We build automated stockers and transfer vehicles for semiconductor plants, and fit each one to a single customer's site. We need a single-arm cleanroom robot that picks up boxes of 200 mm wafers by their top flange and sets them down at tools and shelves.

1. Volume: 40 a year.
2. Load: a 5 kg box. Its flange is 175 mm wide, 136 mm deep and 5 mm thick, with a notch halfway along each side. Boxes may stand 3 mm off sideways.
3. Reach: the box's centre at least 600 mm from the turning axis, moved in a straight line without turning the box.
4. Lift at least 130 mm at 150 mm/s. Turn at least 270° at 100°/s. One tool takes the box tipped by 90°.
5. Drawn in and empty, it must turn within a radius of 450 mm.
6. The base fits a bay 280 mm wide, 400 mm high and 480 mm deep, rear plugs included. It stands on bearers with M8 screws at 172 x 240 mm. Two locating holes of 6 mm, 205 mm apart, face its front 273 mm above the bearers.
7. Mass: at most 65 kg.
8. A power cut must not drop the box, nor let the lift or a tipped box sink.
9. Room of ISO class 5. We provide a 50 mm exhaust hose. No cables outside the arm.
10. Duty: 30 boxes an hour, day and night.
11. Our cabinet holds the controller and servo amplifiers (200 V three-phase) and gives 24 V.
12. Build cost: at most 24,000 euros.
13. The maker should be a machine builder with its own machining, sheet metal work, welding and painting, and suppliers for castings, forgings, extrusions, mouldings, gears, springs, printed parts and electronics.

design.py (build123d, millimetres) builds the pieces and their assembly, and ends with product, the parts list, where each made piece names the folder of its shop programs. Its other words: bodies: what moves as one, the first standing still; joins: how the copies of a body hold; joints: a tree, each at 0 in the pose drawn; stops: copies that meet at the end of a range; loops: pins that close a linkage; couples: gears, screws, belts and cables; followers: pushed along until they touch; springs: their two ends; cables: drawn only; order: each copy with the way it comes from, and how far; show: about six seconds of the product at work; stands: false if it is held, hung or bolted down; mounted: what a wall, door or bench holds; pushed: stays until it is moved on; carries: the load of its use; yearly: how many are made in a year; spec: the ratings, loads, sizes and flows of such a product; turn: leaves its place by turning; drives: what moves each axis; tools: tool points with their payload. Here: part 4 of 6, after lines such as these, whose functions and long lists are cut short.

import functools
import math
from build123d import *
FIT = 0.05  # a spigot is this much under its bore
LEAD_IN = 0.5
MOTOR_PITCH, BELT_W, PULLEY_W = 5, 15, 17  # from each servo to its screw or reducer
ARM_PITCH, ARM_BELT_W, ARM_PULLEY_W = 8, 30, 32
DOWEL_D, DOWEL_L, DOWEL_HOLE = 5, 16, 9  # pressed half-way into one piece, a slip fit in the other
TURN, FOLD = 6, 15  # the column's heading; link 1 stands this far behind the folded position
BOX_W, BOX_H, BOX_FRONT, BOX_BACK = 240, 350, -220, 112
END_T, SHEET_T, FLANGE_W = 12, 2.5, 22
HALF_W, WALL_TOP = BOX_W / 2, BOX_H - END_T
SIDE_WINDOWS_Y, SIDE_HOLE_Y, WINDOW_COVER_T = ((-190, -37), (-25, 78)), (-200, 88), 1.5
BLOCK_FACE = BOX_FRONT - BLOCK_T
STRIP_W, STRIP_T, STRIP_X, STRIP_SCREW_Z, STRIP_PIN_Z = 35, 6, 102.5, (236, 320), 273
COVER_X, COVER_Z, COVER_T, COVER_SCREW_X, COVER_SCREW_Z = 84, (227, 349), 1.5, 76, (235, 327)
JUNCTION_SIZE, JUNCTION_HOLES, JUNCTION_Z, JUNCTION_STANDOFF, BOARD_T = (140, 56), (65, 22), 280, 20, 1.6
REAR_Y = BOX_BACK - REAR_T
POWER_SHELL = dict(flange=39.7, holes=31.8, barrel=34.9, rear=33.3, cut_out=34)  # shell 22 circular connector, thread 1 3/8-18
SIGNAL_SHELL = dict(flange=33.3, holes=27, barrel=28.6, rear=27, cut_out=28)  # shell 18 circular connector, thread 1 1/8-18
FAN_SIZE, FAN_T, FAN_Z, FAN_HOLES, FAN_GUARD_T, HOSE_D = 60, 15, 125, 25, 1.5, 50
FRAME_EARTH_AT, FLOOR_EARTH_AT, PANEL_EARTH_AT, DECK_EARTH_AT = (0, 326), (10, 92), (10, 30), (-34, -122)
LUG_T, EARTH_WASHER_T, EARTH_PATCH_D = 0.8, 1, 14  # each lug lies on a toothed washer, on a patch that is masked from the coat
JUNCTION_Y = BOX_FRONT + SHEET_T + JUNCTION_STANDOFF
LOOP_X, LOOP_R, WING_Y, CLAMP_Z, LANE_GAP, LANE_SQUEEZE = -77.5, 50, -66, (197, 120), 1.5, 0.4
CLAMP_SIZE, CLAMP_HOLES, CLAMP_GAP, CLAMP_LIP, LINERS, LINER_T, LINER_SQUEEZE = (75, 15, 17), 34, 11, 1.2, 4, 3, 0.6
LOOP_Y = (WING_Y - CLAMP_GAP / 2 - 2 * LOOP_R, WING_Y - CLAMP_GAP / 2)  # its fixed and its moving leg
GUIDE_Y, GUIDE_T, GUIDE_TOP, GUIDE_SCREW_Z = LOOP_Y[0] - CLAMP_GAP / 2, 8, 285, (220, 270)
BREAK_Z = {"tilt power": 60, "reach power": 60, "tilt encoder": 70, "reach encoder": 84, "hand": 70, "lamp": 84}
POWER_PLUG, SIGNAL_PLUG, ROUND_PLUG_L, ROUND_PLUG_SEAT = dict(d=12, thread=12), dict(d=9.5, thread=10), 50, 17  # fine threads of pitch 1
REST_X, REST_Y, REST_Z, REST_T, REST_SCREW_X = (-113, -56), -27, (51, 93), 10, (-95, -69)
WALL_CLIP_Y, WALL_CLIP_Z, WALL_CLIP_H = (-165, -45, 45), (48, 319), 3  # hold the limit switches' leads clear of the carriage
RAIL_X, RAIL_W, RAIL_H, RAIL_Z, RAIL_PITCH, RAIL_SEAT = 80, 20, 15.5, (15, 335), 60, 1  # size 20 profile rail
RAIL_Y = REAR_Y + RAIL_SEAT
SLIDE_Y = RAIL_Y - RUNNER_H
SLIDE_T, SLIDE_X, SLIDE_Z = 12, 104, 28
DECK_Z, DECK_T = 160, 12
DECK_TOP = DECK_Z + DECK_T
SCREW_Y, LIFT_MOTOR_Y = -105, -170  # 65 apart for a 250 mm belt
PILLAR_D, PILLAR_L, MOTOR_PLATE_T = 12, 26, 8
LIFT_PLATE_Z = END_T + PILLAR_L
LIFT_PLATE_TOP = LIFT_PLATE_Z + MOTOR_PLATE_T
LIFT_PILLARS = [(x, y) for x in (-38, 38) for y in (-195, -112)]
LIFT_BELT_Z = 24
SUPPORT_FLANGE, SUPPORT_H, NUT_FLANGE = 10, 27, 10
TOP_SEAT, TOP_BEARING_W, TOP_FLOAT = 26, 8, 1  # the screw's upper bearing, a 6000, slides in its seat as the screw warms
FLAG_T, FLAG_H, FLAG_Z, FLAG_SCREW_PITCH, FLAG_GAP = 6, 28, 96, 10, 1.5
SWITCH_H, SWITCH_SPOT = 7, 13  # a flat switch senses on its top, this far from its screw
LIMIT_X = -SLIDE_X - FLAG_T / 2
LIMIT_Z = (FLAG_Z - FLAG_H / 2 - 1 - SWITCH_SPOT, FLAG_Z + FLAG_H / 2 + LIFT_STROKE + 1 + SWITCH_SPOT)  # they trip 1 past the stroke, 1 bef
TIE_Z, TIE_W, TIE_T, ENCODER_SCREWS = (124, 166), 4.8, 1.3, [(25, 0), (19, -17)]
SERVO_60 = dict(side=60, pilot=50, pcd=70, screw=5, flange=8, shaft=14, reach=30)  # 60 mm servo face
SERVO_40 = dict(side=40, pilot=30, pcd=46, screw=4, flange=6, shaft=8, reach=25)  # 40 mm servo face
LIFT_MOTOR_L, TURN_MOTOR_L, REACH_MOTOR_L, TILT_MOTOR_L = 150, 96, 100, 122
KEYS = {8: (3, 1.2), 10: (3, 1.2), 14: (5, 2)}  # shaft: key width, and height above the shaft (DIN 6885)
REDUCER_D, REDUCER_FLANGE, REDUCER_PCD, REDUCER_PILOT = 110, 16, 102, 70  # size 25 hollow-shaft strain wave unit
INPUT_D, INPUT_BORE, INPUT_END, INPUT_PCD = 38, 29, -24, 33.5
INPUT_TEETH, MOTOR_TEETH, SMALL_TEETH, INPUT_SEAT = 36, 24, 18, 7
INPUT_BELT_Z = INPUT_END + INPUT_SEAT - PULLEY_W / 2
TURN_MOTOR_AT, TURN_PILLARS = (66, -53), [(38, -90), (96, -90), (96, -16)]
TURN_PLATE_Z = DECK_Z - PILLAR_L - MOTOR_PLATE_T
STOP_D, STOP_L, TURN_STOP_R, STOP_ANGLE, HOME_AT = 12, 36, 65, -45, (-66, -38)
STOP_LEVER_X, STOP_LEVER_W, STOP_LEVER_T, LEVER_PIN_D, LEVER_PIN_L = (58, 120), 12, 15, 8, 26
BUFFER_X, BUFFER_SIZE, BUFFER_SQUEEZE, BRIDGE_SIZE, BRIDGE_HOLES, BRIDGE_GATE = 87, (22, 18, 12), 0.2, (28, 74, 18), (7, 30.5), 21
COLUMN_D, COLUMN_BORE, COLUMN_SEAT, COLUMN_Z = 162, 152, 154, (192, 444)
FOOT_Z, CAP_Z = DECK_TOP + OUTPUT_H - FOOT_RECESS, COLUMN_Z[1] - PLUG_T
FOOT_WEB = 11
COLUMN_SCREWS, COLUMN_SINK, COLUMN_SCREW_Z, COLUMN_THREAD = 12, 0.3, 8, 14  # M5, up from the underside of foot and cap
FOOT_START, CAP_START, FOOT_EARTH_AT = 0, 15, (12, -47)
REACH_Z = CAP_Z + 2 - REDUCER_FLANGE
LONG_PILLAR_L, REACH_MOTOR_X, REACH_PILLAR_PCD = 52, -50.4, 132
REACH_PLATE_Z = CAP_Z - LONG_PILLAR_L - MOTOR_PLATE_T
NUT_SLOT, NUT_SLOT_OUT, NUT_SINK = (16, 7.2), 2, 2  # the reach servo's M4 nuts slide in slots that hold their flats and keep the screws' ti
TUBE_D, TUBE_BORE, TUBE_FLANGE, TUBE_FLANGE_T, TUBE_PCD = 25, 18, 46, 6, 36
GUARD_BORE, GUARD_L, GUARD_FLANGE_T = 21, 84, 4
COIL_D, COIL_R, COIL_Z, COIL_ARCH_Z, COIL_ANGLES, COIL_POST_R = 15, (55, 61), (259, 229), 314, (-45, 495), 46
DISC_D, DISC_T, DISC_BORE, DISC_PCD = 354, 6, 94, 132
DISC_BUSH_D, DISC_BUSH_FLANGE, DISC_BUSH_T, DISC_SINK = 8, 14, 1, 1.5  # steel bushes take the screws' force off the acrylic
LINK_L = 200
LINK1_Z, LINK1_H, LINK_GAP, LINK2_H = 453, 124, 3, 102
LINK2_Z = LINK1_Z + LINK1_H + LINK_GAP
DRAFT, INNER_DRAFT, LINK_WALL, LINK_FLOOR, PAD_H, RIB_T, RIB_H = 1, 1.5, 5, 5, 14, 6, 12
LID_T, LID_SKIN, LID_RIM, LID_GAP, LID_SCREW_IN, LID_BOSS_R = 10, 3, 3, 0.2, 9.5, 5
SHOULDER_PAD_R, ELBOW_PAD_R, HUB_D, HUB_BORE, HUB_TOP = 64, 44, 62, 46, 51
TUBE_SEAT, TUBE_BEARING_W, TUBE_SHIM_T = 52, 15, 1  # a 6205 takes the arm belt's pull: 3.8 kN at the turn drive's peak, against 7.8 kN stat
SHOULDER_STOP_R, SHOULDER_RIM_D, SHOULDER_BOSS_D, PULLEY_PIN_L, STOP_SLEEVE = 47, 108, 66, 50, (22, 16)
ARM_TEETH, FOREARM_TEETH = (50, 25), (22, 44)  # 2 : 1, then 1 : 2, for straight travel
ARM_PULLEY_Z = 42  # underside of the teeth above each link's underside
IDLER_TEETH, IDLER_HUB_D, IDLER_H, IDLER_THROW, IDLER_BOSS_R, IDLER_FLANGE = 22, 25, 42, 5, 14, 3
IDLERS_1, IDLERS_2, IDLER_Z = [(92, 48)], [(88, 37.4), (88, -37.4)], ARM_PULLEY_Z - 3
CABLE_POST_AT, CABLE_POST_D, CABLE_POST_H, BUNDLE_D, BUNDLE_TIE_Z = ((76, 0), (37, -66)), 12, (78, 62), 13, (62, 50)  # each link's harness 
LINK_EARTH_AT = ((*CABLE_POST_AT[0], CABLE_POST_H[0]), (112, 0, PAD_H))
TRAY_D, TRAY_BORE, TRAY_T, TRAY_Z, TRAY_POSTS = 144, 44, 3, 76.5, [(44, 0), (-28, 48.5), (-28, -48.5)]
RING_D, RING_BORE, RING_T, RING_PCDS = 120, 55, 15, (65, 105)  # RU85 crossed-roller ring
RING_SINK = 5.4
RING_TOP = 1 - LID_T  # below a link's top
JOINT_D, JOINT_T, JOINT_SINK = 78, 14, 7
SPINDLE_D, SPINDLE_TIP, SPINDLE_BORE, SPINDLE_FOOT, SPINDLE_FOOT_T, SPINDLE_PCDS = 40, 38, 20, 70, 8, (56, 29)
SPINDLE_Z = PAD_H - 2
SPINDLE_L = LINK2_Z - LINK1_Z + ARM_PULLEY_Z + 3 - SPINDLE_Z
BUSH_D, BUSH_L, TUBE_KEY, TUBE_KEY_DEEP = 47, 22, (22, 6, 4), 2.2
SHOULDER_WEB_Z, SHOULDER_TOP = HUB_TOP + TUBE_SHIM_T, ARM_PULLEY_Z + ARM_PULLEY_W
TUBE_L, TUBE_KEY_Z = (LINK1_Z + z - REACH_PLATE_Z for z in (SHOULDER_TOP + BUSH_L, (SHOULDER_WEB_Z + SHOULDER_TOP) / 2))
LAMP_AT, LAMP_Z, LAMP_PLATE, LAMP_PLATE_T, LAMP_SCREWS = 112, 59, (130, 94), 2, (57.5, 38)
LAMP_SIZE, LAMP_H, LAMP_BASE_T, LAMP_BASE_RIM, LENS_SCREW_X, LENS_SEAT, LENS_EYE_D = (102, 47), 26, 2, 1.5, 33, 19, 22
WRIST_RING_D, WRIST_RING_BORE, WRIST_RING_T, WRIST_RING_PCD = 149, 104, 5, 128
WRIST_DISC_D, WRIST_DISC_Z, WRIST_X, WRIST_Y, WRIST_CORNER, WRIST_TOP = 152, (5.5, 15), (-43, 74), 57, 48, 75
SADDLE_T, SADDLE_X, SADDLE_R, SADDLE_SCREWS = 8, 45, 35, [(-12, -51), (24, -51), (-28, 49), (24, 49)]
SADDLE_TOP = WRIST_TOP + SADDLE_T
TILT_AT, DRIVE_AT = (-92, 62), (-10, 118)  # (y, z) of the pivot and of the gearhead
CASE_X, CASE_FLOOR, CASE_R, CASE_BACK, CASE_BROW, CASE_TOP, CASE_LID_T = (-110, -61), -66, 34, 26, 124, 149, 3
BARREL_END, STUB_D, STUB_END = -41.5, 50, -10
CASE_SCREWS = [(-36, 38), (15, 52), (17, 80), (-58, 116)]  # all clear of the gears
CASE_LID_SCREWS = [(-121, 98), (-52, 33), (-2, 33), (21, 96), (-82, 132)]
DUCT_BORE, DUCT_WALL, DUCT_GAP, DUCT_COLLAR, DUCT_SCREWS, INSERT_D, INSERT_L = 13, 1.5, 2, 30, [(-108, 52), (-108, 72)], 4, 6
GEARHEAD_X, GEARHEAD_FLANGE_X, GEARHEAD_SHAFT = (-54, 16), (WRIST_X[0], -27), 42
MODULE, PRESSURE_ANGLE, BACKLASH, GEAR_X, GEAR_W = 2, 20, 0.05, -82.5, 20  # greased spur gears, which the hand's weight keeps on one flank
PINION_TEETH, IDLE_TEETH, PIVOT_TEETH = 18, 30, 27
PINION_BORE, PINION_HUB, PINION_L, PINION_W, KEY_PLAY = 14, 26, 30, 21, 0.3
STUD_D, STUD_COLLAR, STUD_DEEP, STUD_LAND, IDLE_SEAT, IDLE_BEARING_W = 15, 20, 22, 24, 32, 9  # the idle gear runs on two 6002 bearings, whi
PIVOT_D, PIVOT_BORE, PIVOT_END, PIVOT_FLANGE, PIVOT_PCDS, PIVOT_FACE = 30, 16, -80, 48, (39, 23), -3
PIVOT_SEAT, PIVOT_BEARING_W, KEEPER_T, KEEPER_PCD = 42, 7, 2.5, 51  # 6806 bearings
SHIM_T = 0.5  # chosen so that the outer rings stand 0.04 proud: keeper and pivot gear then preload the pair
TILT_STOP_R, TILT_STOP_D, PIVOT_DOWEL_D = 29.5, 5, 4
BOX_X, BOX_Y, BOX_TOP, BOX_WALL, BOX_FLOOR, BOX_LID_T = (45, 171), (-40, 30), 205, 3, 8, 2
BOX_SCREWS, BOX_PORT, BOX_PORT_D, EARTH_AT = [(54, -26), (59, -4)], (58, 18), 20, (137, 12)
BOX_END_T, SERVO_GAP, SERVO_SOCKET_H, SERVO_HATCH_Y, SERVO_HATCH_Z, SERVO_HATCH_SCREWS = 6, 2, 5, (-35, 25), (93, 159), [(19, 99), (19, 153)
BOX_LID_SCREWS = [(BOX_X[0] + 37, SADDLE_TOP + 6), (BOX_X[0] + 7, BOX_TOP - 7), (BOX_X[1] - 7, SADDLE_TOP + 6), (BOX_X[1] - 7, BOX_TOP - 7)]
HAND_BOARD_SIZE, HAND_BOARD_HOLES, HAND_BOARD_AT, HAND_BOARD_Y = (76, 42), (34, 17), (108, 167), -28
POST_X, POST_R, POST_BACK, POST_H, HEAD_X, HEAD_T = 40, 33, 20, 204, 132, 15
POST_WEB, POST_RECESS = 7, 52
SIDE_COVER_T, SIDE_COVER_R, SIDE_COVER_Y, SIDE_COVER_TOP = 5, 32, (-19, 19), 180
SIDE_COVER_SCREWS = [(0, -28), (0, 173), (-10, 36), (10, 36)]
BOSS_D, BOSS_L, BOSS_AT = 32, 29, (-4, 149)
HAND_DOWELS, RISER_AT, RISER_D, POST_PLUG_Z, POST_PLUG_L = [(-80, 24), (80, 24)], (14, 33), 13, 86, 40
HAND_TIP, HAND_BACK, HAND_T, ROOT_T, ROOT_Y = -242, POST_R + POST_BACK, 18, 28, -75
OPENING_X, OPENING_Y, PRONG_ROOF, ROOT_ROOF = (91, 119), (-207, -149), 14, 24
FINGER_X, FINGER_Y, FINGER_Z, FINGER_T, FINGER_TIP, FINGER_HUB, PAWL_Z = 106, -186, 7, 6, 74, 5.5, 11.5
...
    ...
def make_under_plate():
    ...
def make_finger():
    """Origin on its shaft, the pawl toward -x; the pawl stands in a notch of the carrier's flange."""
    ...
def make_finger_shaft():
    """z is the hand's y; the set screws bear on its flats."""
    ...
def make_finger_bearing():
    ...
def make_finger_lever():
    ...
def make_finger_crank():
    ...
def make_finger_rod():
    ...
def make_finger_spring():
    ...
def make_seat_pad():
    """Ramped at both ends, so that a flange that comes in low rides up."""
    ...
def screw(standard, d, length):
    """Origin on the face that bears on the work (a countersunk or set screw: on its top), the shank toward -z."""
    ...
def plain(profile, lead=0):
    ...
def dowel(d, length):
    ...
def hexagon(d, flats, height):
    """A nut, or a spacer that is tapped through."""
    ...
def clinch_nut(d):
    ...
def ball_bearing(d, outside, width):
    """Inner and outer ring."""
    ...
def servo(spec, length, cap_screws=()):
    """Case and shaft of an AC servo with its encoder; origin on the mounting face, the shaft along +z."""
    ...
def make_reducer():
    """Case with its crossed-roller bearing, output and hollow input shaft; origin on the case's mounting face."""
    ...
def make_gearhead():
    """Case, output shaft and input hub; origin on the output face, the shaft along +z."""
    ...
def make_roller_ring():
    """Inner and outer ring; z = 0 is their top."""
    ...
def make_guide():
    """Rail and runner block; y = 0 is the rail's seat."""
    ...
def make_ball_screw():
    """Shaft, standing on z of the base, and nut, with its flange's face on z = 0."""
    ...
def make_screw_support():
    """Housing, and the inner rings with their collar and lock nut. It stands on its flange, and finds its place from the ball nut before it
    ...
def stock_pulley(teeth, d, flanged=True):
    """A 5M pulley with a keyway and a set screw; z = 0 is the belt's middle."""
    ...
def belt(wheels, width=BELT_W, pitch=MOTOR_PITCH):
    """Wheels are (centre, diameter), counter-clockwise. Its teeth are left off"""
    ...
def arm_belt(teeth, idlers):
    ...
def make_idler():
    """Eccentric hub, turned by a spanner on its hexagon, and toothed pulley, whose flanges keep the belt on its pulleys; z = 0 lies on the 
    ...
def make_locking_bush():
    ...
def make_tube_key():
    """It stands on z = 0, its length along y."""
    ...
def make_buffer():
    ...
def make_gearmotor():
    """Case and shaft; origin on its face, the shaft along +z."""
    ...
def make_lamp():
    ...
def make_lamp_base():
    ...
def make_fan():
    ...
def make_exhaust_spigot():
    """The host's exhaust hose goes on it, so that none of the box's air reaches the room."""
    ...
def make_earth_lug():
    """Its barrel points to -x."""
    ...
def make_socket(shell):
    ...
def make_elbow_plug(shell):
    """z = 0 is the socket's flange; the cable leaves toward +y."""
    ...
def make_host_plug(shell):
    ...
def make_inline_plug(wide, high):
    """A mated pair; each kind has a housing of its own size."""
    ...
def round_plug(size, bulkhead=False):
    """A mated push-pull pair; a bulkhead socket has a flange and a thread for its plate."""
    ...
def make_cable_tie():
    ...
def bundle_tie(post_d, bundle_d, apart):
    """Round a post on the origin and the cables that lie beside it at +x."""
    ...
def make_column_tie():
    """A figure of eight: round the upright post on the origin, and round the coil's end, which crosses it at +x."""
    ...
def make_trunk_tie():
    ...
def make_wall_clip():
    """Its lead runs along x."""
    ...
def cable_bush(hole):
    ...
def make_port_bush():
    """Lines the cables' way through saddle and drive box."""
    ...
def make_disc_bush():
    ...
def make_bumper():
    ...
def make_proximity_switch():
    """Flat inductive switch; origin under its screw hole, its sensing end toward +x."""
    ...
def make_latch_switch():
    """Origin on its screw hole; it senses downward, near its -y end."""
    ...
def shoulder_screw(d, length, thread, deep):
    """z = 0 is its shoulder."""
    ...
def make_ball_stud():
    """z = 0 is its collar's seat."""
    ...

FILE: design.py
# each screw by its job: standard, thread, length; they go in with medium thread locker, but dry on covers, earth lugs and anything plastic
SCREWS = {
    "Floor screw": ("ISO10642", 5, 20), "Top screw": ("ISO4762", 5, 20), "Side screw": ("ISO7380", 5, 12), "Block screw": ("ISO4762", 6, 14),
    "Strip screw": ("ISO10642", 6, 16), "Cover screw": ("ISO7380", 5, 12), "Side cover screw": ("ISO7380", 4, 8), "Collar screw": ("ISO4762", 3, 20),
    "Board screw": ("ISO7045", 3, 6), "Socket screw": ("ISO4762", 3, 12), "Fan screw": ("ISO4762", 4, 25), "Switch screw": ("ISO4762", 3, 12),
    "Rail screw": ("ISO4762", 5, 16), "Runner screw": ("ISO4762", 5, 18), "Gusset screw": ("ISO4762", 5, 16), "Deck screw": ("ISO4762", 5, 20),
    "Pillar screw": ("ISO4762", 5, 45), "Long pillar screw": ("ISO4762", 5, 75), "Turn servo screw": ("ISO4762", 5, 16), "Tilt servo screw": ("ISO4762", 4, 14),
    "Support screw": ("ISO4762", 4, 18), "Pulley set screw": ("ISO4026", 4, 6), "Reducer screw": ("ISO4762", 4, 25), "Input screw": ("ISO4762", 3, 12),
    "Foot screw": ("ISO4762", 4, 16), "Tube screw": ("ISO4762", 4, 12), "Column screw": ("ISO10642", 5, 16), "Disc screw": ("ISO7380", 4, 16),
    "Shoulder screw": ("ISO4762", 4, 30), "Spindle screw": ("ISO4762", 4, 14), "Idler screw": ("ISO4762", 8, 60), "Ring screw": ("ISO4762", 5, 16),
    "Flange screw": ("ISO4762", 4, 30), "Lid screw": ("ISO10642", 4, 20), "Joint screw": ("ISO4762", 5, 20), "Standing screw": ("ISO4762", 4, 40),
    "Lamp plate screw": ("ISO7045", 5, 12), "Lens screw": ("ISO7045", 3, 25), "Wrist ring screw": ("ISO10642", 3, 12), "Saddle screw": ("ISO4762", 4, 16),
    "Earth screw": ("ISO7380", 4, 16), "Box lid screw": ("ISO7380", 3, 8), "Case screw": ("ISO4762", 5, 25), "Gearhead screw": ("ISO4762", 4, 25),
    "Keeper screw": ("ISO10642", 3, 8), "Shaft end screw": ("ISO4762", 5, 12), "Pivot gear screw": ("ISO4762", 4, 12), "Pivot screw": ("ISO4762", 4, 16),
    "Tilt lid screw": ("ISO7380", 3, 8), "Duct screw": ("ISO4762", 3, 8), "Boss screw": ("ISO4762", 5, 40), "Post cover screw": ("ISO7380", 4, 8),
    "Post side screw": ("ISO10642", 3, 10), "Hand bolt": ("ISO4762", 6, 30), "Under screw": ("ISO10642", 2, 6), "Pad screw": ("ISO10642", 3, 6),
    "Bar screw": ("ISO10642", 3, 10), "Prong screw": ("ISO10642", 3, 8), "Root screw": ("ISO10642", 3, 20), "Bracket screw": ("ISO10642", 3, 10),
    "Gearmotor screw": ("ISO4762", 2, 10), "Finger set screw": ("ISO4026", 3, 3), "Stalk screw": ("ISO4762", 4, 12), "Stalk lid screw": ("ISO7380", 3, 6),
    "Face screw": ("ISO10642", 3, 12), "Harness screw": ("ISO7380", 4, 12), "Lift servo screw": ("ISO4762", 5, 22), "Reach servo screw": ("ISO4762", 4, 16),
    "Ball nut screw": ("ISO4762", 5, 20), "Flag screw": ("ISO4762", 4, 14), "Spacer screw": ("ISO7045", 3, 8), "Frame earth screw": ("ISO7380", 4, 10),
    "Coil post screw": ("ISO4762", 5, 35), "Sensor screw": ("ISO7380", 3, 10), "Hatch screw": ("ISO10642", 3, 8), "Loop clamp screw": ("ISO4762", 3, 25),
    "Encoder screw": ("ISO7045", 3, 6), "Bridge screw": ("ISO4762", 5, 22), "Tray screw": ("ISO10642", 3, 8), "Hand side screw": ("ISO7380", 4, 8),
}
# class 12.9 (countersunk 10.9), where friction carries a drive's torque; the others are stainless A2-70
HIGH_TENSILE = ("Reducer screw", "Foot screw", "Shoulder screw", "Tube screw", "Flange screw", "Gearhead screw", "Pivot screw", "Pivot gear screw", "Idler screw",
                "Column screw", "Long pillar screw", "Spindle screw", "Standing screw", "Bridge screw")


def screws(job, places, frame=Location()):
    return [frame * place * screw(*SCREWS[job]) for place in places]


COLUMN = Rot(0, 0, TURN)
LINK_1 = COLUMN * Rot(0, 0, FOLD) * Pos(0, 0, LINK1_Z)
LINK_2 = LINK_1 * Pos(LINK_L, 0, LINK2_Z - LINK1_Z) * Rot(0, 0, 180 - 2 * FOLD)
WRIST = LINK_2 * Pos(LINK_L, 0, LINK2_H) * Rot(0, 0, FOLD - 180)
POST = WRIST * Pos(0, *TILT_AT)
HAND = POST * Pos(0, -POST_R, POST_H)
ELBOW_LID, WRIST_LID = LINK_1 * Pos(LINK_L, 0, LINK1_H), LINK_2 * Pos(LINK_L, 0, LINK2_H)  # on the lids, over the rings
ELBOW_FLANGE, WRIST_FLANGE = LINK_2 * Pos(0, 0, RING_TOP - LINK_GAP), WRIST * Pos(0, 0, RING_TOP)
ALONG_X = on("+X", 0)[0]  # lays a turned piece's z along x
FLIP = Rot(180, 0, 0)
LIFT_MOTOR = Pos(0, LIFT_MOTOR_Y, LIFT_PLATE_TOP) * Rot(0, 0, -90) * FLIP
TURN_MOTOR = Pos(*TURN_MOTOR_AT, TURN_PLATE_Z) * Rot(0, 0, 90)
REACH_MOTOR = COLUMN * Pos(REACH_MOTOR_X, 0, REACH_PLATE_Z) * Rot(0, 0, 180)
GEARHEAD = WRIST * on("-X", GEARHEAD_X[0], [DRIVE_AT])[0] * Rot(0, 0, 180)
TILT_MOTOR = GEARHEAD * Pos(0, 0, GEARHEAD_X[0] - GEARHEAD_X[1])
TURN_BELT_Z, REACH_BELT_Z, ARM_BELT_Z = DECK_TOP + INPUT_BELT_Z, REACH_Z + INPUT_BELT_Z, ARM_PULLEY_Z + ARM_PULLEY_W / 2
PULLEY_AT = {"lift": LIFT_MOTOR * Pos(0, 0, LIFT_PLATE_TOP - LIFT_BELT_Z), "screw": Pos(0, SCREW_Y, LIFT_BELT_Z),
             "turn": TURN_MOTOR * Pos(0, 0, TURN_BELT_Z - TURN_PLATE_Z), "reach": REACH_MOTOR * Pos(0, 0, REACH_BELT_Z - REACH_PLATE_Z)}
LAMP = LINK_1 * LAMP_FACE
STUD = WRIST * on("-X", CASE_FLOOR, [IDLE_AT])[0]
# the gears in mesh: a tooth of the pivot gear stands on +y
TO_IDLE, TO_PINION = (math.degrees(math.atan2(b[1] - a[1], b[0] - a[0])) for a, b in ((TILT_AT, IDLE_AT), (IDLE_AT, DRIVE_AT)))
IDLE_TURN = TO_IDLE + 180 + (TO_IDLE * PIVOT_TEETH + 180) / IDLE_TEETH
PINION_TURN = TO_PINION + 180 + ((TO_PINION - IDLE_TURN) * IDLE_TEETH + 180) / PINION_TEETH
IDLE_GEAR = WRIST * on("+X", GEAR_X, [IDLE_AT])[0] * Rot(0, 0, IDLE_TURN)
GEARHEAD_OUTPUT = GEARHEAD * Rot(0, 0, -PINION_TURN)
TURN_STOP = Pos(0, 0, DECK_TOP) * Rot(0, 0, STOP_ANGLE)
PULLEY_PIN = COLUMN * Pos(*polar(SHOULDER_STOP_R, 180), LINK1_Z + SHOULDER_TOP - PULLEY_PIN_L)
STANDING = LINK_1 * Pos(LINK_L, 0, SPINDLE_Z + SPINDLE_L - 3)
IDLERS = [link * Pos(*at, IDLER_Z) for link, spots in ((LINK_1, IDLERS_1), (LINK_2, IDLERS_2)) for at in spots]
LINK_TIES = [link * Pos(*at, z) for link, at, z in zip((LINK_1, LINK_2), CABLE_POST_AT, BUNDLE_TIE_Z)]
GUARD_TOP = FOOT_Z + FOOT_WEB + GUARD_FLANGE_T
CLAMPS = [on(face, y, [(LOOP_X, z)])[0] for face, y, z in zip(("+Y", "-Y"), (GUIDE_Y, WING_Y), CLAMP_Z)]
LINER_STACKS = [Pos(LOOP_X, y, z + (k - (LINERS - 1) / 2) * LINER_T) * Rot(180 * k, 0, 0) for y, z in zip(LOOP_Y, CLAMP_Z) for k in range(LINERS)]
BREAKS = {name: on("+Y", REST_Y - ROUND_PLUG_SEAT, [(LANE_X[name], z)])[0] for name, z in BREAK_Z.items()}
# where each earth lug is fixed, its barrel toward -x; the first six are screwed down, the last two have a stud and nut
EARTHS = {
    "wall": on("-Y", REAR_Y, [FRAME_EARTH_AT])[0], "floor": Pos(*FLOOR_EARTH_AT, END_T), "deck": on("-Z", DECK_Z, [DECK_EARTH_AT])[0] * Rot(0, 0, 90),
    "foot": COLUMN * Pos(*FOOT_EARTH_AT, FOOT_Z + FOOT_WEB) * Rot(0, 0, -37), "link 1": LINK_1 * Pos(*LINK_EARTH_AT[0]) * Rot(0, 0, 30),
    "link 2": LINK_2 * Pos(*LINK_EARTH_AT[1]) * Rot(0, 0, 90), "panel": on("+X", SHEET_T - HALF_W, [PANEL_EARTH_AT])[0] * Rot(0, 0, 180),
    "wrist": WRIST * Pos(*EARTH_AT, SADDLE_TOP + BOX_FLOOR)}
LUGS = {name: place * Pos(0, 0, EARTH_WASHER_T) for name, place in EARTHS.items()}
LUG_TOPS = [place * Pos(0, 0, LUG_T) for place in LUGS.values()]
FINGERS = [HAND * Rot(0, 0, turn) * Pos(FINGER_X, s * FINGER_Y, FINGER_Z) for s, turn in ((1, 0), (-1, 180))]
ROD_Y = LEVER_Y + FINGER_T / 2
ROD_LEAN = math.degrees(math.atan2(CRANK_R, FINGER_X))
GEARMOTOR = HAND * on("-Y", BRACKET_Y[1], [(0, CRANK_Z)])[0]
ROD_PINS = [(0, CRANK_Z + CRANK_R), (0, CRANK_Z - CRANK_R), (FINGER_X, CRANK_Z), (-FINGER_X, CRANK_Z)]
RETAINERS = [HAND * p for p in on("+Z", HAND_T, RETAINER_PINS)]
OPEN_SENSOR = HAND * Pos(*OPEN_SENSOR_AT, ROOT_ROOF) * Rot(0, 0, 90)
INLINE_PLUGS = [Pos(-50, -196, 140) * Rot(0, -34, 0), Pos(-44, -203, 102) * Rot(0, -92, 0), Pos(-46, -176, 74) * Rot(0, -8, 0)]  # the lift's encoder, brake and power
PLUG_L, LOW_RUN_Z, HIGH_RUN_Z, TRUNK_D = 38, (30, 24), (113.5, 92), 5  # the harness in the links
WRIST_PLUG_X, WRIST_PLUG_Y, WRIST_PLUG_Z = 86, 20, {"tilt power": 122, "tilt encoder": 137, "hand": 150}  # behind the tilt servo, under the drive box's lid
WRIST_PLUGS = {name: WRIST * on("+X", WRIST_PLUG_X, [(WRIST_PLUG_Y, z)])[0] for name, z in WRIST_PLUG_Z.items()}
POST_PLUG = POST * Pos(RISER_AT[0] + 3, 0, POST_PLUG_Z)
TRUNK_BEND = [(50, -170, 140), (68, -170, 151), (80, -170, 164), (88, -170, 182), (92, -175, 205)]  # of the blue cable behind the window
TRUNK_TIE = Location(Plane(TRUNK_BEND[2], x_dir=(0, -1, 0), z_dir=Vector(TRUNK_BEND[3]) - Vector(TRUNK_BEND[1])))
HOST_X, HOST_Y, HOST_Z = (-130, -182), 250, 21
HOST_PLUGS = [Pos(x, HOST_Y, HOST_Z) * Rot(-90, 0, 0) for x in HOST_X]

if __name__ == "__main__":
    rail, runner = make_guide()
    ball_screw, ball_nut = make_ball_screw()
    support, support_rings = make_screw_support()
    lift_servo, servo_shaft = servo(SERVO_60, LIFT_MOTOR_L, ENCODER_SCREWS)
    turn_servo, _ = servo(SERVO_60, TURN_MOTOR_L)
    reach_servo, small_shaft = servo(SERVO_40, REACH_MOTOR_L)
    tilt_servo, _ = servo(SERVO_40, TILT_MOTOR_L)
    reducer_case, reducer_output, reducer_input = make_reducer()
    gearhead, gearhead_output, gearhead_hub = make_gearhead()
    inner_ring, outer_ring = make_roller_ring()
    idler_hub, idler = make_idler()
    gearmotor, gearmotor_shaft = make_gearmotor()
    top_bearing, tube_bearing = ball_bearing(10, TOP_SEAT, TOP_BEARING_W), ball_bearing(TUBE_D, TUBE_SEAT, TUBE_BEARING_W)
    spindle_bearing, pivot_bearing = ball_bearing(40, 52, 7), ball_bearing(30, 42, 7)
    motor_pulley, input_pulley, joint_flange, idle_bearing = stock_pulley(MOTOR_TEETH, 14), make_input_pulley(), make_joint_flange(), ball_bearing(STUD_D, IDLE_SEAT, IDLE_BEARING_W)
    short_pillar, long_pillar, gusset, strip = make_pillar(), make_long_pillar(), make_gusset(), make_mounting_strip()
    finger, finger_shaft, finger_bearing, lever, rod = make_finger(), make_finger_shaft(), make_finger_bearing(), make_finger_lever(), make_finger_rod()
    spring, seat_pad, link_pin, latch_switch = make_finger_spring(), make_seat_pad(), shoulder_screw(PIN_D, ROD_T + 0.2, 2, 4), make_latch_switch()
    bumper, switch, tie, wall_clip, harness_clamp = make_bumper(), make_proximity_switch(), make_cable_tie(), make_wall_clip(), make_harness_clamp()
    liner, spacer, earth_lug, earth_washer = make_clamp_liner(), hexagon(3, 5.5, JUNCTION_STANDOFF), make_earth_lug(), plain(sleeve(8, 4.3, 0, EARTH_WASHER_T))
    nut_4, nut_5, lamp_nut, cover_nut, frame_nut, pivot_dowel = hexagon(4, 7, 3.2), hexagon(5, 8, 4.7), clinch_nut(3), clinch_nut(4), clinch_nut(5), dowel(PIVOT_DOWEL_D, 12)
    tube_key, disc_bush, joint_dowel, end_washer = make_tube_key(), make_disc_bush(), dowel(DOWEL_D, DOWEL_L), plain(sleeve(20, 5.3, 0, 1.5))
    ball_stud, retainer_pin = make_ball_stud(), shoulder_screw(RETAINER_PIN_D, RETAINER_T + 0.1, 3, 3.5)
    link_tie, buffer_block, duct_insert = bundle_tie(CABLE_POST_D + 1.1, BUNDLE_D, BUNDLE_D), make_buffer(), plain(sleeve(INSERT_D, 3, -INSERT_L, 0))
    power_break, signal_break, wrist_plug = round_plug(POWER_PLUG, bulkhead=True), round_plug(SIGNAL_PLUG, bulkhead=True), round_plug(SIGNAL_PLUG)
    washer_5, side_cover, stop_pin, strip_pin, hand_dowel = plain(sleeve(10, 5.3, 0, 1)), make_side_cover(), dowel(STOP_D, STOP_L), dowel(6, 26), dowel(5, 16)
    reducers = [Pos(0, 0, DECK_TOP), COLUMN * Pos(0, 0, REACH_Z)]
    outputs = [COLUMN * Pos(0, 0, DECK_TOP), LINK_1 * Pos(0, 0, REACH_Z - LINK1_Z)]
    socket_places = on("+Y", BOX_BACK, SOCKETS)
    dowels = [COLUMN * p for p in on("+Z", REACH_PLATE_Z - TUBE_FLANGE_T, TUBE_DOWELS)]
    dowels += [frame * p for frame, z, spots in ((LINK_1 * Pos(LINK_L, 0, 0), SPINDLE_Z, SPINDLE_FOOT_DOWELS), (STANDING, 3, SPINDLE_TOP_DOWELS), (LINK_1, LINK1_H - LID_T, plate_dowels(LINK1_RADII)),
                                                 (LINK_2, LINK2_H - LID_T, plate_dowels(LINK2_RADII))) for p in on("+Z", z - DOWEL_L / 2, spots)]
    switches = [on("-Y", REAR_Y, [(LIMIT_X, z)])[0] * Rot(0, 0, a) for z, a in zip(LIMIT_Z, (90, -90))] + [Pos(*HOME_AT, DECK_TOP)]
    pivot_seats = [POST * on("+X", x)[0] for x in (CASE_FLOOR, STUB_END - 2 - PIVOT_BEARING_W)]
    idle_seats = [IDLE_GEAR * Pos(0, 0, z) for z in (GEAR_W / 2 - IDLE_BEARING_W, -GEAR_W / 2)]
    pinion = GEARHEAD_OUTPUT * Pos(0, 0, GEARHEAD_X[0] - GEAR_X)
    shaft_ends = [pinion * Pos(0, 0, PINION_L / 2), STUD * Pos(0, 0, CASE_FLOOR - GEAR_X + GEAR_W / 2)]

    assembly = Compound(children=[
        # base box
        make_bottom_plate(),  # Bottom plate-1
        make_belt_hatch(),  # Belt hatch-1
        Pos(0, 0, WALL_TOP) * make_top_plate(),  # Top plate-1
        Pos(0, BOX_FRONT, 0) * make_front_panel(),  # Front panel-1
        Pos(-HALF_W, 0, 0) * make_left_panel(),  # Left panel-1
        Pos(HALF_W, 0, 0) * make_right_panel(),  # Right panel-1
        *[Pos(x, 0, 0) * side_cover for x in (HALF_W, -HALF_W - WINDOW_COVER_T)],  # Side cover
        Pos(0, BOX_FRONT, 0) * make_window_cover(),  # Window cover-1
        Pos(0, REAR_Y, 0) * make_rear_wall(),  # Rear wall-1
        Pos(0, BOX_FRONT, 0) * make_mounting_block(),  # Mounting block-1
        *[Pos(x, BLOCK_FACE, 0) * strip for x in both(STRIP_X)],  # Mounting strip
        Pos(0, BLOCK_FACE, 0) * make_front_cover(),  # Front cover-1
        Pos(0, 0, BOX_H) * make_collar(),  # Collar-1
        on("-Y", JUNCTION_Y + BOARD_T, [(0, JUNCTION_Z)])[0] * make_junction_board(),  # Junction board-1
        *[p * spacer for p in on("+Y", BOX_FRONT + SHEET_T, JUNCTION_SCREWS)],  # Spacer
        *[p * frame_nut for p in on("+Z", END_T + SHEET_T, FLANGE_SCREWS) + on("-Z", WALL_TOP - SHEET_T, FLANGE_SCREWS)],  # Frame nut
        *[p * cover_nut for p in on("+X", SHEET_T - HALF_W, SIDE_HOLES) + on("-X", HALF_W - SHEET_T, SIDE_HOLES) + on("+Y", BOX_FRONT + SHEET_T, FRONT_HOLES)],  # Cover nut
        *[p * earth_washer for p in EARTHS.values()],  # Earth washer
        *[p * earth_lug for p in LUGS.values()],  # Earth lug
        *[p * strip_pin for p in on("-Y", BOX_FRONT, grid(both(STRIP_X), [STRIP_PIN_Z]))],  # Strip pin
        *[p * washer_5 for p in on("+Z", BOX_H, FLANGE_SCREWS + REAR_EDGE_SCREWS)],  # Top washer
        *[p * washer_5 for p in on("-Y", BLOCK_FACE - COVER_T, COVER_SCREWS) + [LAMP * p for p in on("+Z", LAMP_PLATE_T, LAMP_HOLES)]],  # Cover washer
        socket_places[0] * make_socket(POWER_SHELL),  # Power socket-1
        socket_places[1] * make_socket(SIGNAL_SHELL),  # Socket-1
        socket_places[0] * Rot(0, 0, 180) * make_elbow_plug(POWER_SHELL),  # Power elbow plug-1
        socket_places[1] * Rot(0, 0, 180) * make_elbow_plug(SIGNAL_SHELL),  # Elbow plug-1
        HOST_PLUGS[0] * make_host_plug(POWER_SHELL),  # Power host plug-1
        HOST_PLUGS[1] * make_host_plug(SIGNAL_SHELL),  # Host plug-1
        on("+Y", BOX_BACK, [(0, FAN_Z)])[0] * make_fan(),  # Fan-1
        on("+Y", BOX_BACK + FAN_T, [(0, FAN_Z)])[0] * make_exhaust_spigot(),  # Exhaust spigot-1
        INLINE_PLUGS[0] * make_inline_plug(17, 14),  # Inline plug-1
        INLINE_PLUGS[1] * make_inline_plug(13, 10),  # Brake plug-1
        INLINE_PLUGS[2] * make_inline_plug(16, 16),  # Lift power plug-1
        TRUNK_TIE * make_trunk_tie(),  # Trunk tie-1
        *[Pos(0, LIFT_MOTOR_Y, z) * tie for z in TIE_Z],  # Cable tie
        Pos(0, GUIDE_Y, 0) * make_loop_guide(),  # Loop guide-1
        *[p * harness_clamp for p in CLAMPS],  # Harness clamp
        *[p * liner for p in LINER_STACKS],  # Clamp liner
        *[p * wall_clip for p in on("+X", SHEET_T - HALF_W, grid(WALL_CLIP_Y, WALL_CLIP_Z))],  # Wall clip
        *[p * bumper for p in on("+Z", END_T, BUMPERS) + on("-Z", WALL_TOP, BUMPERS)],  # Bumper
        *[p * switch for p in switches],  # Proximity switch
        *screws("Floor screw", on("-Z", 0, REAR_EDGE_SCREWS + FLANGE_SCREWS)),  # Floor screw
        *screws("Hatch screw", on("-Z", 0, BELT_HATCH_SCREWS)),  # Hatch screw
        *screws("Top screw", on("+Z", BOX_H + 1, FLANGE_SCREWS + REAR_EDGE_SCREWS)),  # Top screw
        *screws("Side screw", on("-X", -HALF_W, REAR_SIDE_SCREWS) + on("+X", HALF_W, REAR_SIDE_SCREWS)),  # Side screw
        *screws("Block screw", on("+Y", BOX_FRONT + SHEET_T, BLOCK_SCREWS)),  # Block screw
        *screws("Strip screw", on("-Y", BLOCK_FACE - STRIP_T, STRIP_SCREWS)),  # Strip screw
        *screws("Cover screw", on("-Y", BLOCK_FACE - COVER_T - 1, COVER_SCREWS)),  # Cover screw
        *screws("Side cover screw", on("+X", HALF_W + WINDOW_COVER_T, SIDE_HOLES) + on("-X", -HALF_W - WINDOW_COVER_T, SIDE_HOLES) + on("-Y", BOX_FRONT - WINDOW_COVER_T, FRONT_HOLES)),  # Side cover screw
        *screws("Collar screw", on("-Z", WALL_TOP, COLLAR_RING)),  # Collar screw
        *screws("Board screw", on("+Y", JUNCTION_Y + BOARD_T, JUNCTION_SCREWS)),  # Board screw
        *screws("Socket screw", on("+Y", BOX_BACK + 3, SOCKET_SCREWS)),  # Socket screw
        *screws("Fan screw", on("+Y", BOX_BACK + FAN_T + FAN_GUARD_T, FAN_SCREWS)),  # Fan screw
        *screws("Spacer screw", on("-Y", BOX_FRONT, JUNCTION_SCREWS)),  # Spacer screw
        *screws("Frame earth screw", LUG_TOPS[:6] + on("-X", -HALF_W, [PANEL_EARTH_AT])),  # Frame earth screw
        *screws("Harness screw", on("-X", -HALF_W, GUIDE_SCREWS)),  # Harness screw
        *screws("Switch screw", [p * Pos(0, 0, SWITCH_H) for p in switches]),  # Switch screw
        # lift
        *[Pos(x, RAIL_Y, 0) * rail for x in both(RAIL_X)],  # Rail
        *[Pos(x, RAIL_Y, z) * runner for x, z in RUNNERS],  # Runner
        *[p * short_pillar for p in on("+Z", END_T, LIFT_PILLARS) + on("-Z", DECK_Z, TURN_PILLARS) + [COLUMN * Pos(*COIL_POST, FOOT_Z + FOOT_WEB)]],  # Pillar
        Pos(0, 0, LIFT_PLATE_Z) * make_lift_plate(),  # Lift plate-1
        LIFT_MOTOR * lift_servo,  # Lift servo-1
        LIFT_MOTOR * servo_shaft,  # Lift servo shaft-1

        Pos(0, SCREW_Y, LIFT_PLATE_TOP) * support,  # Screw support-1
        Pos(0, SCREW_Y, LIFT_PLATE_TOP) * support_rings,  # Support rings-1
        Pos(0, SCREW_Y, 0) * ball_screw,  # Ball screw-1
        Pos(0, SCREW_Y, DECK_Z) * ball_nut,  # Ball nut-1
        Pos(0, SCREW_Y, WALL_TOP) * top_bearing[0],  # Top bearing inner-1
        Pos(0, SCREW_Y, WALL_TOP) * top_bearing[1],  # Top bearing outer-1
        *[PULLEY_AT[axis] * motor_pulley for axis in ("lift", "turn")],  # Motor pulley
        PULLEY_AT["screw"] * stock_pulley(MOTOR_TEETH, 10, flanged=False),  # Screw pulley-1
        Pos(0, 0, LIFT_BELT_Z) * belt([((0, LIFT_MOTOR_Y), tip_d(MOTOR_TEETH)), ((0, SCREW_Y), tip_d(MOTOR_TEETH))]),  # Lift belt-1
        Pos(0, SLIDE_Y, 0) * make_slide_plate(),  # Slide plate-1
        Pos(-SLIDE_X, 0, FLAG_Z) * make_limit_flag(),  # Limit flag-1
        *[Pos(x, 0, 0) * gusset for x in both(RAIL_X)],  # Gusset
        Pos(0, 0, DECK_Z) * make_carriage_deck(),  # Carriage deck-1
        Pos(0, WING_Y, 0) * make_loop_bracket(),  # Loop bracket-1
        Pos(0, REST_Y, 0) * make_plug_rest(),  # Plug rest-1
        *[p * power_break for name, p in BREAKS.items() if BREAK_PLUGS[name] is POWER_PLUG],  # Power break plug
        *[p * signal_break for name, p in BREAKS.items() if BREAK_PLUGS[name] is SIGNAL_PLUG],  # Signal break plug
        *screws("Rail screw", on("-Y", RAIL_Y - RAIL_H + 8.5, RAIL_SCREWS)),  # Rail screw
        *screws("Runner screw", on("-Y", SLIDE_Y - SLIDE_T, RUNNER_SCREWS)),  # Runner screw
        *screws("Gusset screw", on("+Y", SLIDE_Y - 5.5, GUSSET_SCREWS)),  # Gusset screw
        *screws("Deck screw", on("+Z", DECK_TOP, DECK_SCREWS + LOOP_BRACKET_SCREWS + REST_SCREWS)),  # Deck screw
        *screws("Loop clamp screw", [clamp * p for clamp in CLAMPS for p in on("+Z", CLAMP_SIZE[2], grid(both(CLAMP_HOLES), [0]))]),  # Loop clamp screw
        *screws("Encoder screw", on("-Z", -LIFT_MOTOR_L, ENCODER_SCREWS), LIFT_MOTOR),  # Encoder screw
        *screws("Ball nut screw", on("-Z", DECK_Z - NUT_FLANGE, NUT_SCREWS)),  # Ball nut screw
        *screws("Flag screw", on("-X", -SLIDE_X - FLAG_T, FLAG_SCREWS)),  # Flag screw
        *[p * nut_5 for p in on("-Z", LIFT_PLATE_Z, LIFT_MOTOR_SCREWS)],  # Lift nut
        *screws("Pillar screw", on("+Z", LIFT_PLATE_TOP, LIFT_PILLARS) + on("-Z", TURN_PLATE_Z, TURN_PILLARS)),  # Pillar screw
        *screws("Lift servo screw", on("+Z", LIFT_PLATE_TOP + SERVO_60["flange"], LIFT_MOTOR_SCREWS)),  # Lift servo screw
        *screws("Turn servo screw", on("-Z", TURN_PLATE_Z - SERVO_60["flange"], TURN_MOTOR_SCREWS)),  # Turn servo screw
        *screws("Support screw", on("+Z", LIFT_PLATE_TOP + SUPPORT_FLANGE, SUPPORT_SCREWS)),  # Support screw
        *screws("Pulley set screw", [PULLEY_AT[axis] * on("+X", d / 2 + KEYS[d][1] + 6)[0] for axis, d in (("lift", 14), ("screw", 10), ("turn", 14), ("reach", 8))]),  # Pulley set screw
        # turn and reach drives
        *[p * reducer_case for p in reducers],  # Reducer case
        *[p * reducer_output for p in outputs],  # Reducer output
        *[p * reducer_input for p in reducers],  # Reducer input
        *[p * Pos(0, 0, INPUT_BELT_Z - PULLEY_W / 2) * input_pulley for p in reducers],  # Input pulley
        Pos(0, 0, TURN_PLATE_Z) * make_turn_plate(),  # Turn plate-1
        TURN_MOTOR * turn_servo,  # Turn servo-1
        TURN_MOTOR * servo_shaft,  # Turn servo shaft-1
        Pos(0, 0, TURN_BELT_Z) * belt([((0, 0), tip_d(INPUT_TEETH)), (TURN_MOTOR_AT, tip_d(MOTOR_TEETH))]),  # Turn belt-1
        Pos(*LEVER_PIN_AT, DECK_TOP + STOP_LEVER_T - LEVER_PIN_L) * dowel(LEVER_PIN_D, LEVER_PIN_L),  # Lever pin-1
        TURN_STOP * make_stop_lever(),  # Stop lever-1
        *[TURN_STOP * Pos(BUFFER_X, y, 0) * buffer_block for y in both((STOP_LEVER_W + BUFFER_SIZE[1]) / 2 - BUFFER_SQUEEZE)],  # Buffer
        TURN_STOP * make_buffer_bridge(),  # Buffer bridge-1
        COLUMN * Pos(*FOOT_PIN_AT, DECK_TOP + SWITCH_H + FLAG_GAP) * stop_pin,  # Foot stop pin-1
        COLUMN * Pos(0, 0, FOOT_Z) * make_column_foot(),  # Column foot-1
        COLUMN * Pos(0, 0, FOOT_Z + FOOT_WEB) * make_cable_guard(),  # Cable guard-1
        COLUMN * Pos(*COIL_POST, COIL_Z[1]) * Rot(0, 0, COIL_ANGLES[1]) * make_column_tie(),  # Column tie-1
        COLUMN * Pos(0, 0, COLUMN_Z[0]) * make_column(),  # Column-1
        COLUMN * Pos(0, 0, CAP_Z) * make_column_cap(),  # Column cap-1
        *[COLUMN * p * long_pillar for p in on("-Z", CAP_Z, REACH_PILLARS)],  # Long pillar
        COLUMN * Pos(0, 0, REACH_PLATE_Z) * make_reach_plate(),  # Reach plate-1
        REACH_MOTOR * reach_servo,  # Reach servo-1
        REACH_MOTOR * small_shaft,  # Reach servo shaft-1
        PULLEY_AT["reach"] * stock_pulley(SMALL_TEETH, 8),  # Small pulley-1
        COLUMN * Pos(0, 0, REACH_BELT_Z) * belt([((0, 0), tip_d(INPUT_TEETH)), ((REACH_MOTOR_X, 0), tip_d(SMALL_TEETH))]),  # Reach belt-1
        COLUMN * Pos(0, 0, REACH_PLATE_Z) * make_pulley_tube(),  # Pulley tube-1
        COLUMN * Pos(0, 0, COLUMN_Z[1]) * make_guard_disc(),  # Guard disc-1
        *[COLUMN * p * disc_bush for p in on("+Z", COLUMN_Z[1], DISC_RING)],  # Disc bush
        *[p * joint_dowel for p in dowels],  # Joint dowel
        *screws("Bridge screw", on("+Z", BRIDGE_SIZE[2] - 5.5, BRIDGE_SCREWS), TURN_STOP),  # Bridge screw
        *screws("Coil post screw", on("+Z", FOOT_Z + FOOT_WEB + PILLAR_L, [COIL_POST]), COLUMN),  # Coil post screw
        *screws("Reducer screw", on("+Z", DECK_TOP + REDUCER_FLANGE, CASE_RING) + [COLUMN * p for p in on("-Z", REACH_Z, CASE_RING)]),  # Reducer screw
        *screws("Input screw", [r * p for r in reducers for p in on("-Z", INPUT_END - 6, INPUT_RING)]),  # Input screw
        *screws("Foot screw", on("+Z", FOOT_Z + FOOT_WEB, OUTPUT_RING), COLUMN),  # Foot screw
        *screws("Tube screw", on("+Z", FOOT_Z + FOOT_WEB + GUARD_FLANGE_T, TUBE_RING[::2]) + on("-Z", REACH_PLATE_Z - TUBE_FLANGE_T, TUBE_RING), COLUMN),  # Tube screw
        *screws("Column screw", [p for z, start in ((FOOT_Z, FOOT_START), (CAP_Z, CAP_START)) for p in round_about(COLUMN_D / 2 - COLUMN_SINK, z + COLUMN_SCREW_Z, start)], COLUMN),  # Column screw
        *screws("Long pillar screw", on("-Z", REACH_PLATE_Z, REACH_PILLARS), COLUMN),  # Long pillar screw
        *screws("Reach servo screw", on("-Z", REACH_PLATE_Z - SERVO_40["flange"], REACH_MOTOR_SCREWS), COLUMN),  # Reach servo screw
        *[p * nut_4 for p in [COLUMN * p for p in on("+Z", REACH_PLATE_Z + MOTOR_PLATE_T - NUT_SINK, REACH_MOTOR_SCREWS)] + LUG_TOPS[6:]],  # Small nut
        *screws("Disc screw", on("+Z", COLUMN_Z[1] + DISC_T - DISC_SINK + DISC_BUSH_T, DISC_RING), COLUMN),  # Disc screw
        # links
        LINK_1 * make_shoulder_hub(),  # Shoulder hub-1
        LINK_1 * Pos(0, 0, HUB_TOP - TUBE_BEARING_W) * tube_bearing[0],  # Tube bearing inner-1
        LINK_1 * Pos(0, 0, HUB_TOP - TUBE_BEARING_W) * tube_bearing[1],  # Tube bearing outer-1
        LINK_1 * make_link_1(),  # Link 1-1
        LINK_1 * Pos(0, 0, LINK1_H) * make_link_1_lid(),  # Link 1 lid-1
        LINK_1 * Pos(0, 0, LINK1_H) * make_elbow_plate(),  # Elbow plate-1
        COLUMN * Pos(0, 0, LINK1_Z + ARM_PULLEY_Z) * make_shoulder_pulley(),  # Shoulder pulley-1
        COLUMN * Pos(0, 0, LINK1_Z + HUB_TOP) * plain(sleeve(32, TUBE_D + FIT, 0, TUBE_SHIM_T)),  # Tube shim-1
        *[COLUMN * Rot(0, 0, a) * on("+X", TUBE_D / 2 - TUBE_KEY_DEEP, [(0, REACH_PLATE_Z + TUBE_KEY_Z)])[0] * tube_key for a in (0, 180)],  # Tube key
        COLUMN * Pos(0, 0, LINK1_Z + SHOULDER_TOP) * make_locking_bush(),  # Locking bush-1
        PULLEY_PIN * dowel(STOP_D, PULLEY_PIN_L),  # Pulley stop pin-1
        PULLEY_PIN * plain(sleeve(STOP_SLEEVE[0], STOP_D - 0.4, 1, 1 + STOP_SLEEVE[1]), LEAD_IN),  # Stop sleeve-1
        *[LINK_1 * p * stop_pin for p in on("+Z", 0.5, SHOULDER_STOPS)],  # Stop pin
        COLUMN * Pos(0, 0, REACH_PLATE_Z + TUBE_L) * cable_bush(TUBE_BORE),  # Tube bush-1
        STANDING * Pos(0, 0, ARM_PULLEY_W) * cable_bush(SPINDLE_BORE),  # Cable bush-1
        *[p * link_tie for p in LINK_TIES],  # Link tie
        LINK_1 * Pos(LINK_L, 0, SPINDLE_Z) * make_elbow_spindle(),  # Elbow spindle-1
        LINK_2 * Pos(0, 0, LINK1_Z + ARM_PULLEY_Z - LINK2_Z) * Rot(0, 0, 180) * make_elbow_pulley(),  # Elbow pulley-1
        LINK_1 * Pos(0, 0, ARM_BELT_Z) * arm_belt(ARM_TEETH, IDLERS_1),  # Arm belt-1
        *[p * idler_hub for p in IDLERS],  # Idler hub
        *[p * idler for p in IDLERS],  # Idler
        *[p * Pos(0, 0, RING_TOP) * outer_ring for p in (ELBOW_LID, WRIST_LID)],  # Outer ring
        *[p * inner_ring for p in (ELBOW_FLANGE, WRIST_FLANGE)],  # Inner ring
        *[p * joint_flange for p in (ELBOW_FLANGE, WRIST_FLANGE)],  # Joint flange
        ELBOW_FLANGE * Pos(0, 0, JOINT_T - 7) * spindle_bearing[0],  # Spindle bearing inner-1
        ELBOW_FLANGE * Pos(0, 0, JOINT_T - 7) * spindle_bearing[1],  # Spindle bearing outer-1
        LAMP * make_lamp_plate(),  # Lamp plate-1
        *[LAMP * p * lamp_nut for p in on("-Z", 0, grid(both(LENS_SCREW_X), [0]))],  # Lamp nut
        LAMP * Pos(0, 0, LAMP_PLATE_T) * make_lamp_base(),  # Lamp base-1
        LAMP * Pos(0, 0, LAMP_PLATE_T + LAMP_BASE_T) * make_lamp(),  # Lamp-1
        LINK_2 * make_link_2(),  # Link 2-1
        LINK_2 * Pos(0, 0, LINK2_H) * make_link_2_lid(),  # Link 2 lid-1
        LINK_2 * Pos(0, 0, LINK2_H) * make_wrist_plate(),  # Wrist plate-1
        LINK_2 * Pos(0, 0, TRAY_Z) * make_coil_tray(),  # Coil tray-1
        STANDING * make_standing_pulley(),  # Standing pulley-1
        WRIST * Pos(0, 0, ARM_PULLEY_Z - LINK2_H) * Rot(0, 0, 45) * make_wrist_pulley(),  # Wrist pulley-1
        LINK_2 * Pos(0, 0, ARM_BELT_Z) * arm_belt(FOREARM_TEETH, IDLERS_2),  # Forearm belt-1
        WRIST_LID * make_wrist_ring(),  # Wrist ring-1
        *screws("Shoulder screw", on("+Z", PAD_H, OUTPUT_RING), LINK_1),  # Shoulder screw
        *screws("Spindle screw", on("+Z", SPINDLE_Z + SPINDLE_FOOT_T, SPINDLE_FOOT_RING), LINK_1 * Pos(LINK_L, 0, 0)),  # Spindle screw
        *screws("Idler screw", [p * Pos(-IDLER_THROW, 0, IDLER_H) for p in IDLERS]),  # Idler screw
        *screws("Ring screw", [j * p for j in (ELBOW_LID, WRIST_LID) for p in on("-Z", RING_TOP - RING_T + RING_SINK, OUTER_RING)]),  # Ring screw
        *screws("Flange screw", [j * p for j in (ELBOW_FLANGE, WRIST_FLANGE) for p in on("+Z", JOINT_T - JOINT_SINK, INNER_RING)]),  # Flange screw
        *screws("Lid screw", on("+Z", LINK1_H, plate_screws(LINK1_RADII) + lid_screws(LINK1_RADII)), LINK_1),  # Lid screw
        *screws("Lid screw", on("+Z", LINK2_H, plate_screws(LINK2_RADII) + lid_screws(LINK2_RADII)), LINK_2),  # Lid screw
        *screws("Joint screw", on("+Z", PAD_H, JOINT_RING), LINK_2),  # Joint screw
        *screws("Standing screw", on("+Z", ARM_PULLEY_W, SPINDLE_TOP_RING), STANDING),  # Standing screw
        *screws("Tray screw", on("+Z", TRAY_Z + TRAY_T, TRAY_POSTS), LINK_2),  # Tray screw
        *screws("Lamp plate screw", on("+Z", LAMP_PLATE_T + 1, LAMP_HOLES), LAMP),  # Lamp plate screw
        *screws("Lens screw", on("+Z", LAMP_PLATE_T + LAMP_BASE_T + LENS_SEAT, grid(both(LENS_SCREW_X), [0])), LAMP),  # Lens screw
        *screws("Wrist ring screw", on("+Z", WRIST_RING_T, WRIST_RING_SCREWS), WRIST_LID),  # Wrist ring screw
        # wrist
        WRIST * make_wrist_base(),  # Wrist base-1
        WRIST * make_gearhead_saddle(),  # Gearhead saddle-1
        WRIST * make_drive_box(),  # Drive box-1
        WRIST * Pos(0, BOX_Y[1], 0) * make_drive_box_lid(),  # Drive box lid-1
        WRIST * Pos(BOX_X[1], 0, 0) * make_servo_hatch(),  # Servo hatch-1
        WRIST_PLUGS["tilt power"] * round_plug(POWER_PLUG),  # Tilt plug-1
        *[WRIST_PLUGS[name] * wrist_plug for name in ("tilt encoder", "hand")],  # Wrist plug
        WRIST * on("+Y", HAND_BOARD_Y, [HAND_BOARD_AT])[0] * make_hand_board(),  # Hand board-1
        WRIST * Pos(*BOX_PORT, WRIST_TOP) * make_port_bush(),  # Port bush-1
        WRIST * make_tilt_case(),  # Tilt case-1
        WRIST * Pos(CASE_X[0], 0, 0) * make_tilt_lid(),  # Tilt lid-1
        WRIST * make_cable_duct(),  # Cable duct-1
        *[WRIST * p * duct_insert for p in on("-X", CASE_X[0], DUCT_SCREWS)],  # Duct insert
        GEARHEAD * gearhead,  # Gearhead-1
        GEARHEAD_OUTPUT * gearhead_output,  # Gearhead output-1
        GEARHEAD * gearhead_hub,  # Gearhead hub-1
        TILT_MOTOR * tilt_servo,  # Tilt servo-1
        TILT_MOTOR * small_shaft,  # Tilt servo shaft-1
        pinion * make_tilt_pinion(),  # Tilt pinion-1
        STUD * make_idle_stud(),  # Idle stud-1
        IDLE_GEAR * make_idle_gear(),  # Idle gear-1
        *[p * idle_bearing[0] for p in idle_seats],  # Idle bearing inner
        *[p * idle_bearing[1] for p in idle_seats],  # Idle bearing outer
        IDLE_GEAR * plain(sleeve(STUD_COLLAR, STUD_D + FIT, *both(GEAR_W / 2 - IDLE_BEARING_W))),  # Idle spacer-1
        *[p * end_washer for p in shaft_ends],  # Shaft end washer
        *[p * pivot_bearing[0] for p in pivot_seats],  # Pivot bearing inner
        *[p * pivot_bearing[1] for p in pivot_seats],  # Pivot bearing outer
        pivot_seats[0] * Pos(0, 0, PIVOT_BEARING_W) * plain(sleeve(PIVOT_SEAT - 4 * FIT, PIVOT_SEAT - 4, 0, SHIM_T)),  # Bearing shim-1
        pivot_seats[0] * Pos(0, 0, PIVOT_BEARING_W + SHIM_T) * make_bearing_spacer(),  # Bearing spacer-1
        pivot_seats[0] * Rot(0, 180, 0) * make_bearing_keeper(),  # Bearing keeper-1
        POST * ALONG_X * make_pivot_shaft(),  # Pivot shaft-1
        POST * ALONG_X * make_pivot_gear(),  # Pivot gear-1
        POST * ALONG_X * plain(sleeve(PIVOT_BORE + FIT, PIVOT_BORE - 2, PIVOT_END - 6, PIVOT_END), 0.3),  # Pivot bush-1
        *[POST * p * pivot_dowel for p in on("+X", PIVOT_END - 6, PIVOT_END_DOWELS) + on("+X", PIVOT_FACE - 6, PIVOT_FLANGE_DOWELS)],  # Pivot dowel
        *screws("Tilt servo screw", on("-Z", -SERVO_40["flange"], circle_of(SERVO_40["pcd"], 2, 45)), TILT_MOTOR),  # Tilt servo screw
        *screws("Joint screw", on("+Z", WRIST_DISC_Z[1], JOINT_RING), WRIST),  # Joint screw
        *screws("Saddle screw", on("-Z", WRIST_TOP, BOX_SCREWS) + on("+Z", SADDLE_TOP, SADDLE_SCREWS), WRIST),  # Saddle screw
        *screws("Earth screw", on("-Z", SADDLE_TOP, [EARTH_AT]), WRIST),  # Earth screw
        *screws("Board screw", on("+Y", HAND_BOARD_Y + BOARD_T, HAND_BOARD_SCREWS), WRIST),  # Board screw
        *screws("Box lid screw", on("+Y", BOX_Y[1] + BOX_LID_T, BOX_LID_SCREWS) + on("+X", BOX_X[1] + BOX_LID_T, SERVO_HATCH_SCREWS), WRIST),  # Box lid screw
        *screws("Case screw", on("-X", CASE_FLOOR + 6, CASE_SCREWS), WRIST),  # Case screw
        *screws("Gearhead screw", on("+X", GEARHEAD_FLANGE_X[1], GEARHEAD_SCREWS), WRIST),  # Gearhead screw
        *screws("Keeper screw", on("-X", CASE_FLOOR - KEEPER_T, KEEPER_RING), POST),  # Keeper screw
        *screws("Shaft end screw", [p * Pos(0, 0, 1.5) for p in shaft_ends]),  # Shaft end screw
        *screws("Pivot gear screw", on("-X", PIVOT_END - 6, PIVOT_END_RING), POST),  # Pivot gear screw
        *screws("Tilt lid screw", on("-X", CASE_X[0] - CASE_LID_T, CASE_LID_SCREWS), WRIST),  # Tilt lid screw
        *screws("Duct screw", on("-X", CASE_X[0] - CASE_LID_T, DUCT_SCREWS), WRIST),  # Duct screw
        # post
        POST * make_post(),  # Post-1
        POST * Pos(0, -POST_R, 0) * make_post_cover(),  # Post cover-1
        POST * Pos(POST_X, 0, 0) * make_post_side_cover(),  # Post side cover-1

        POST * on("-X", -POST_X, [BOSS_AT])[0] * make_post_boss(),  # Post boss-1
        POST_PLUG * plain([(0, 0), (9, 0), (9, 8), (12, 8), (12, POST_PLUG_L - 8), (9, POST_PLUG_L - 8), (9, POST_PLUG_L), (0, POST_PLUG_L)], LEAD_IN),  # Post plug-1
        POST * on("-X", 13.5 - POST_X, [(0, TILT_STOP_R)])[0] * dowel(TILT_STOP_D, 18),  # Tilt stop pin-1
        *[HAND * p * hand_dowel for p in on("+Z", -8, HAND_DOWELS)],  # Hand dowel
        *screws("Pivot screw", on("+X", POST_WEB, PIVOT_FLANGE_RING), POST),  # Pivot screw
        *screws("Boss screw", on("+X", 30 - POST_X, [BOSS_AT]), POST),  # Boss screw
        *screws("Post cover screw", on("-Y", -POST_R - COVER_T, POST_SCREWS), POST),  # Post cover screw
        *screws("Post side screw", on("+X", POST_X + SIDE_COVER_T, SIDE_COVER_SCREWS), POST),  # Post side screw
        # hand
        HAND * make_hand(),  # Hand-1
        HAND * make_under_plate(),  # Under plate-1
        *[p * finger for p in FINGERS],  # Finger
        *[HAND * Pos(x, 0, FINGER_Z) * Rot(-90, 0, 0) * finger_shaft for x in (FINGER_X, -FINGER_X)],  # Finger shaft
        *[f * Pos(0, s * (y - FINGER_Y), 0) * finger_bearing for f, s in zip(FINGERS, (1, -1)) for y in BEARING_Y],  # Finger bearing
        *[HAND * Pos(x, LEVER_Y, FINGER_Z) * lever for x in (FINGER_X, -FINGER_X)],  # Finger lever
        *[HAND * on("+Y", ROD_Y + 0.1, [pin])[0] * Rot(0, 0, ROD_LEAN + turn) * rod for pin, turn in zip(ROD_PINS, (0, 180))],  # Finger rod
        *[HAND * p * link_pin for p in on("+Y", ROD_Y, ROD_PINS)],  # Link pin
        HAND * Pos(0, LEVER_Y, CRANK_Z) * make_finger_crank(),  # Finger crank-1
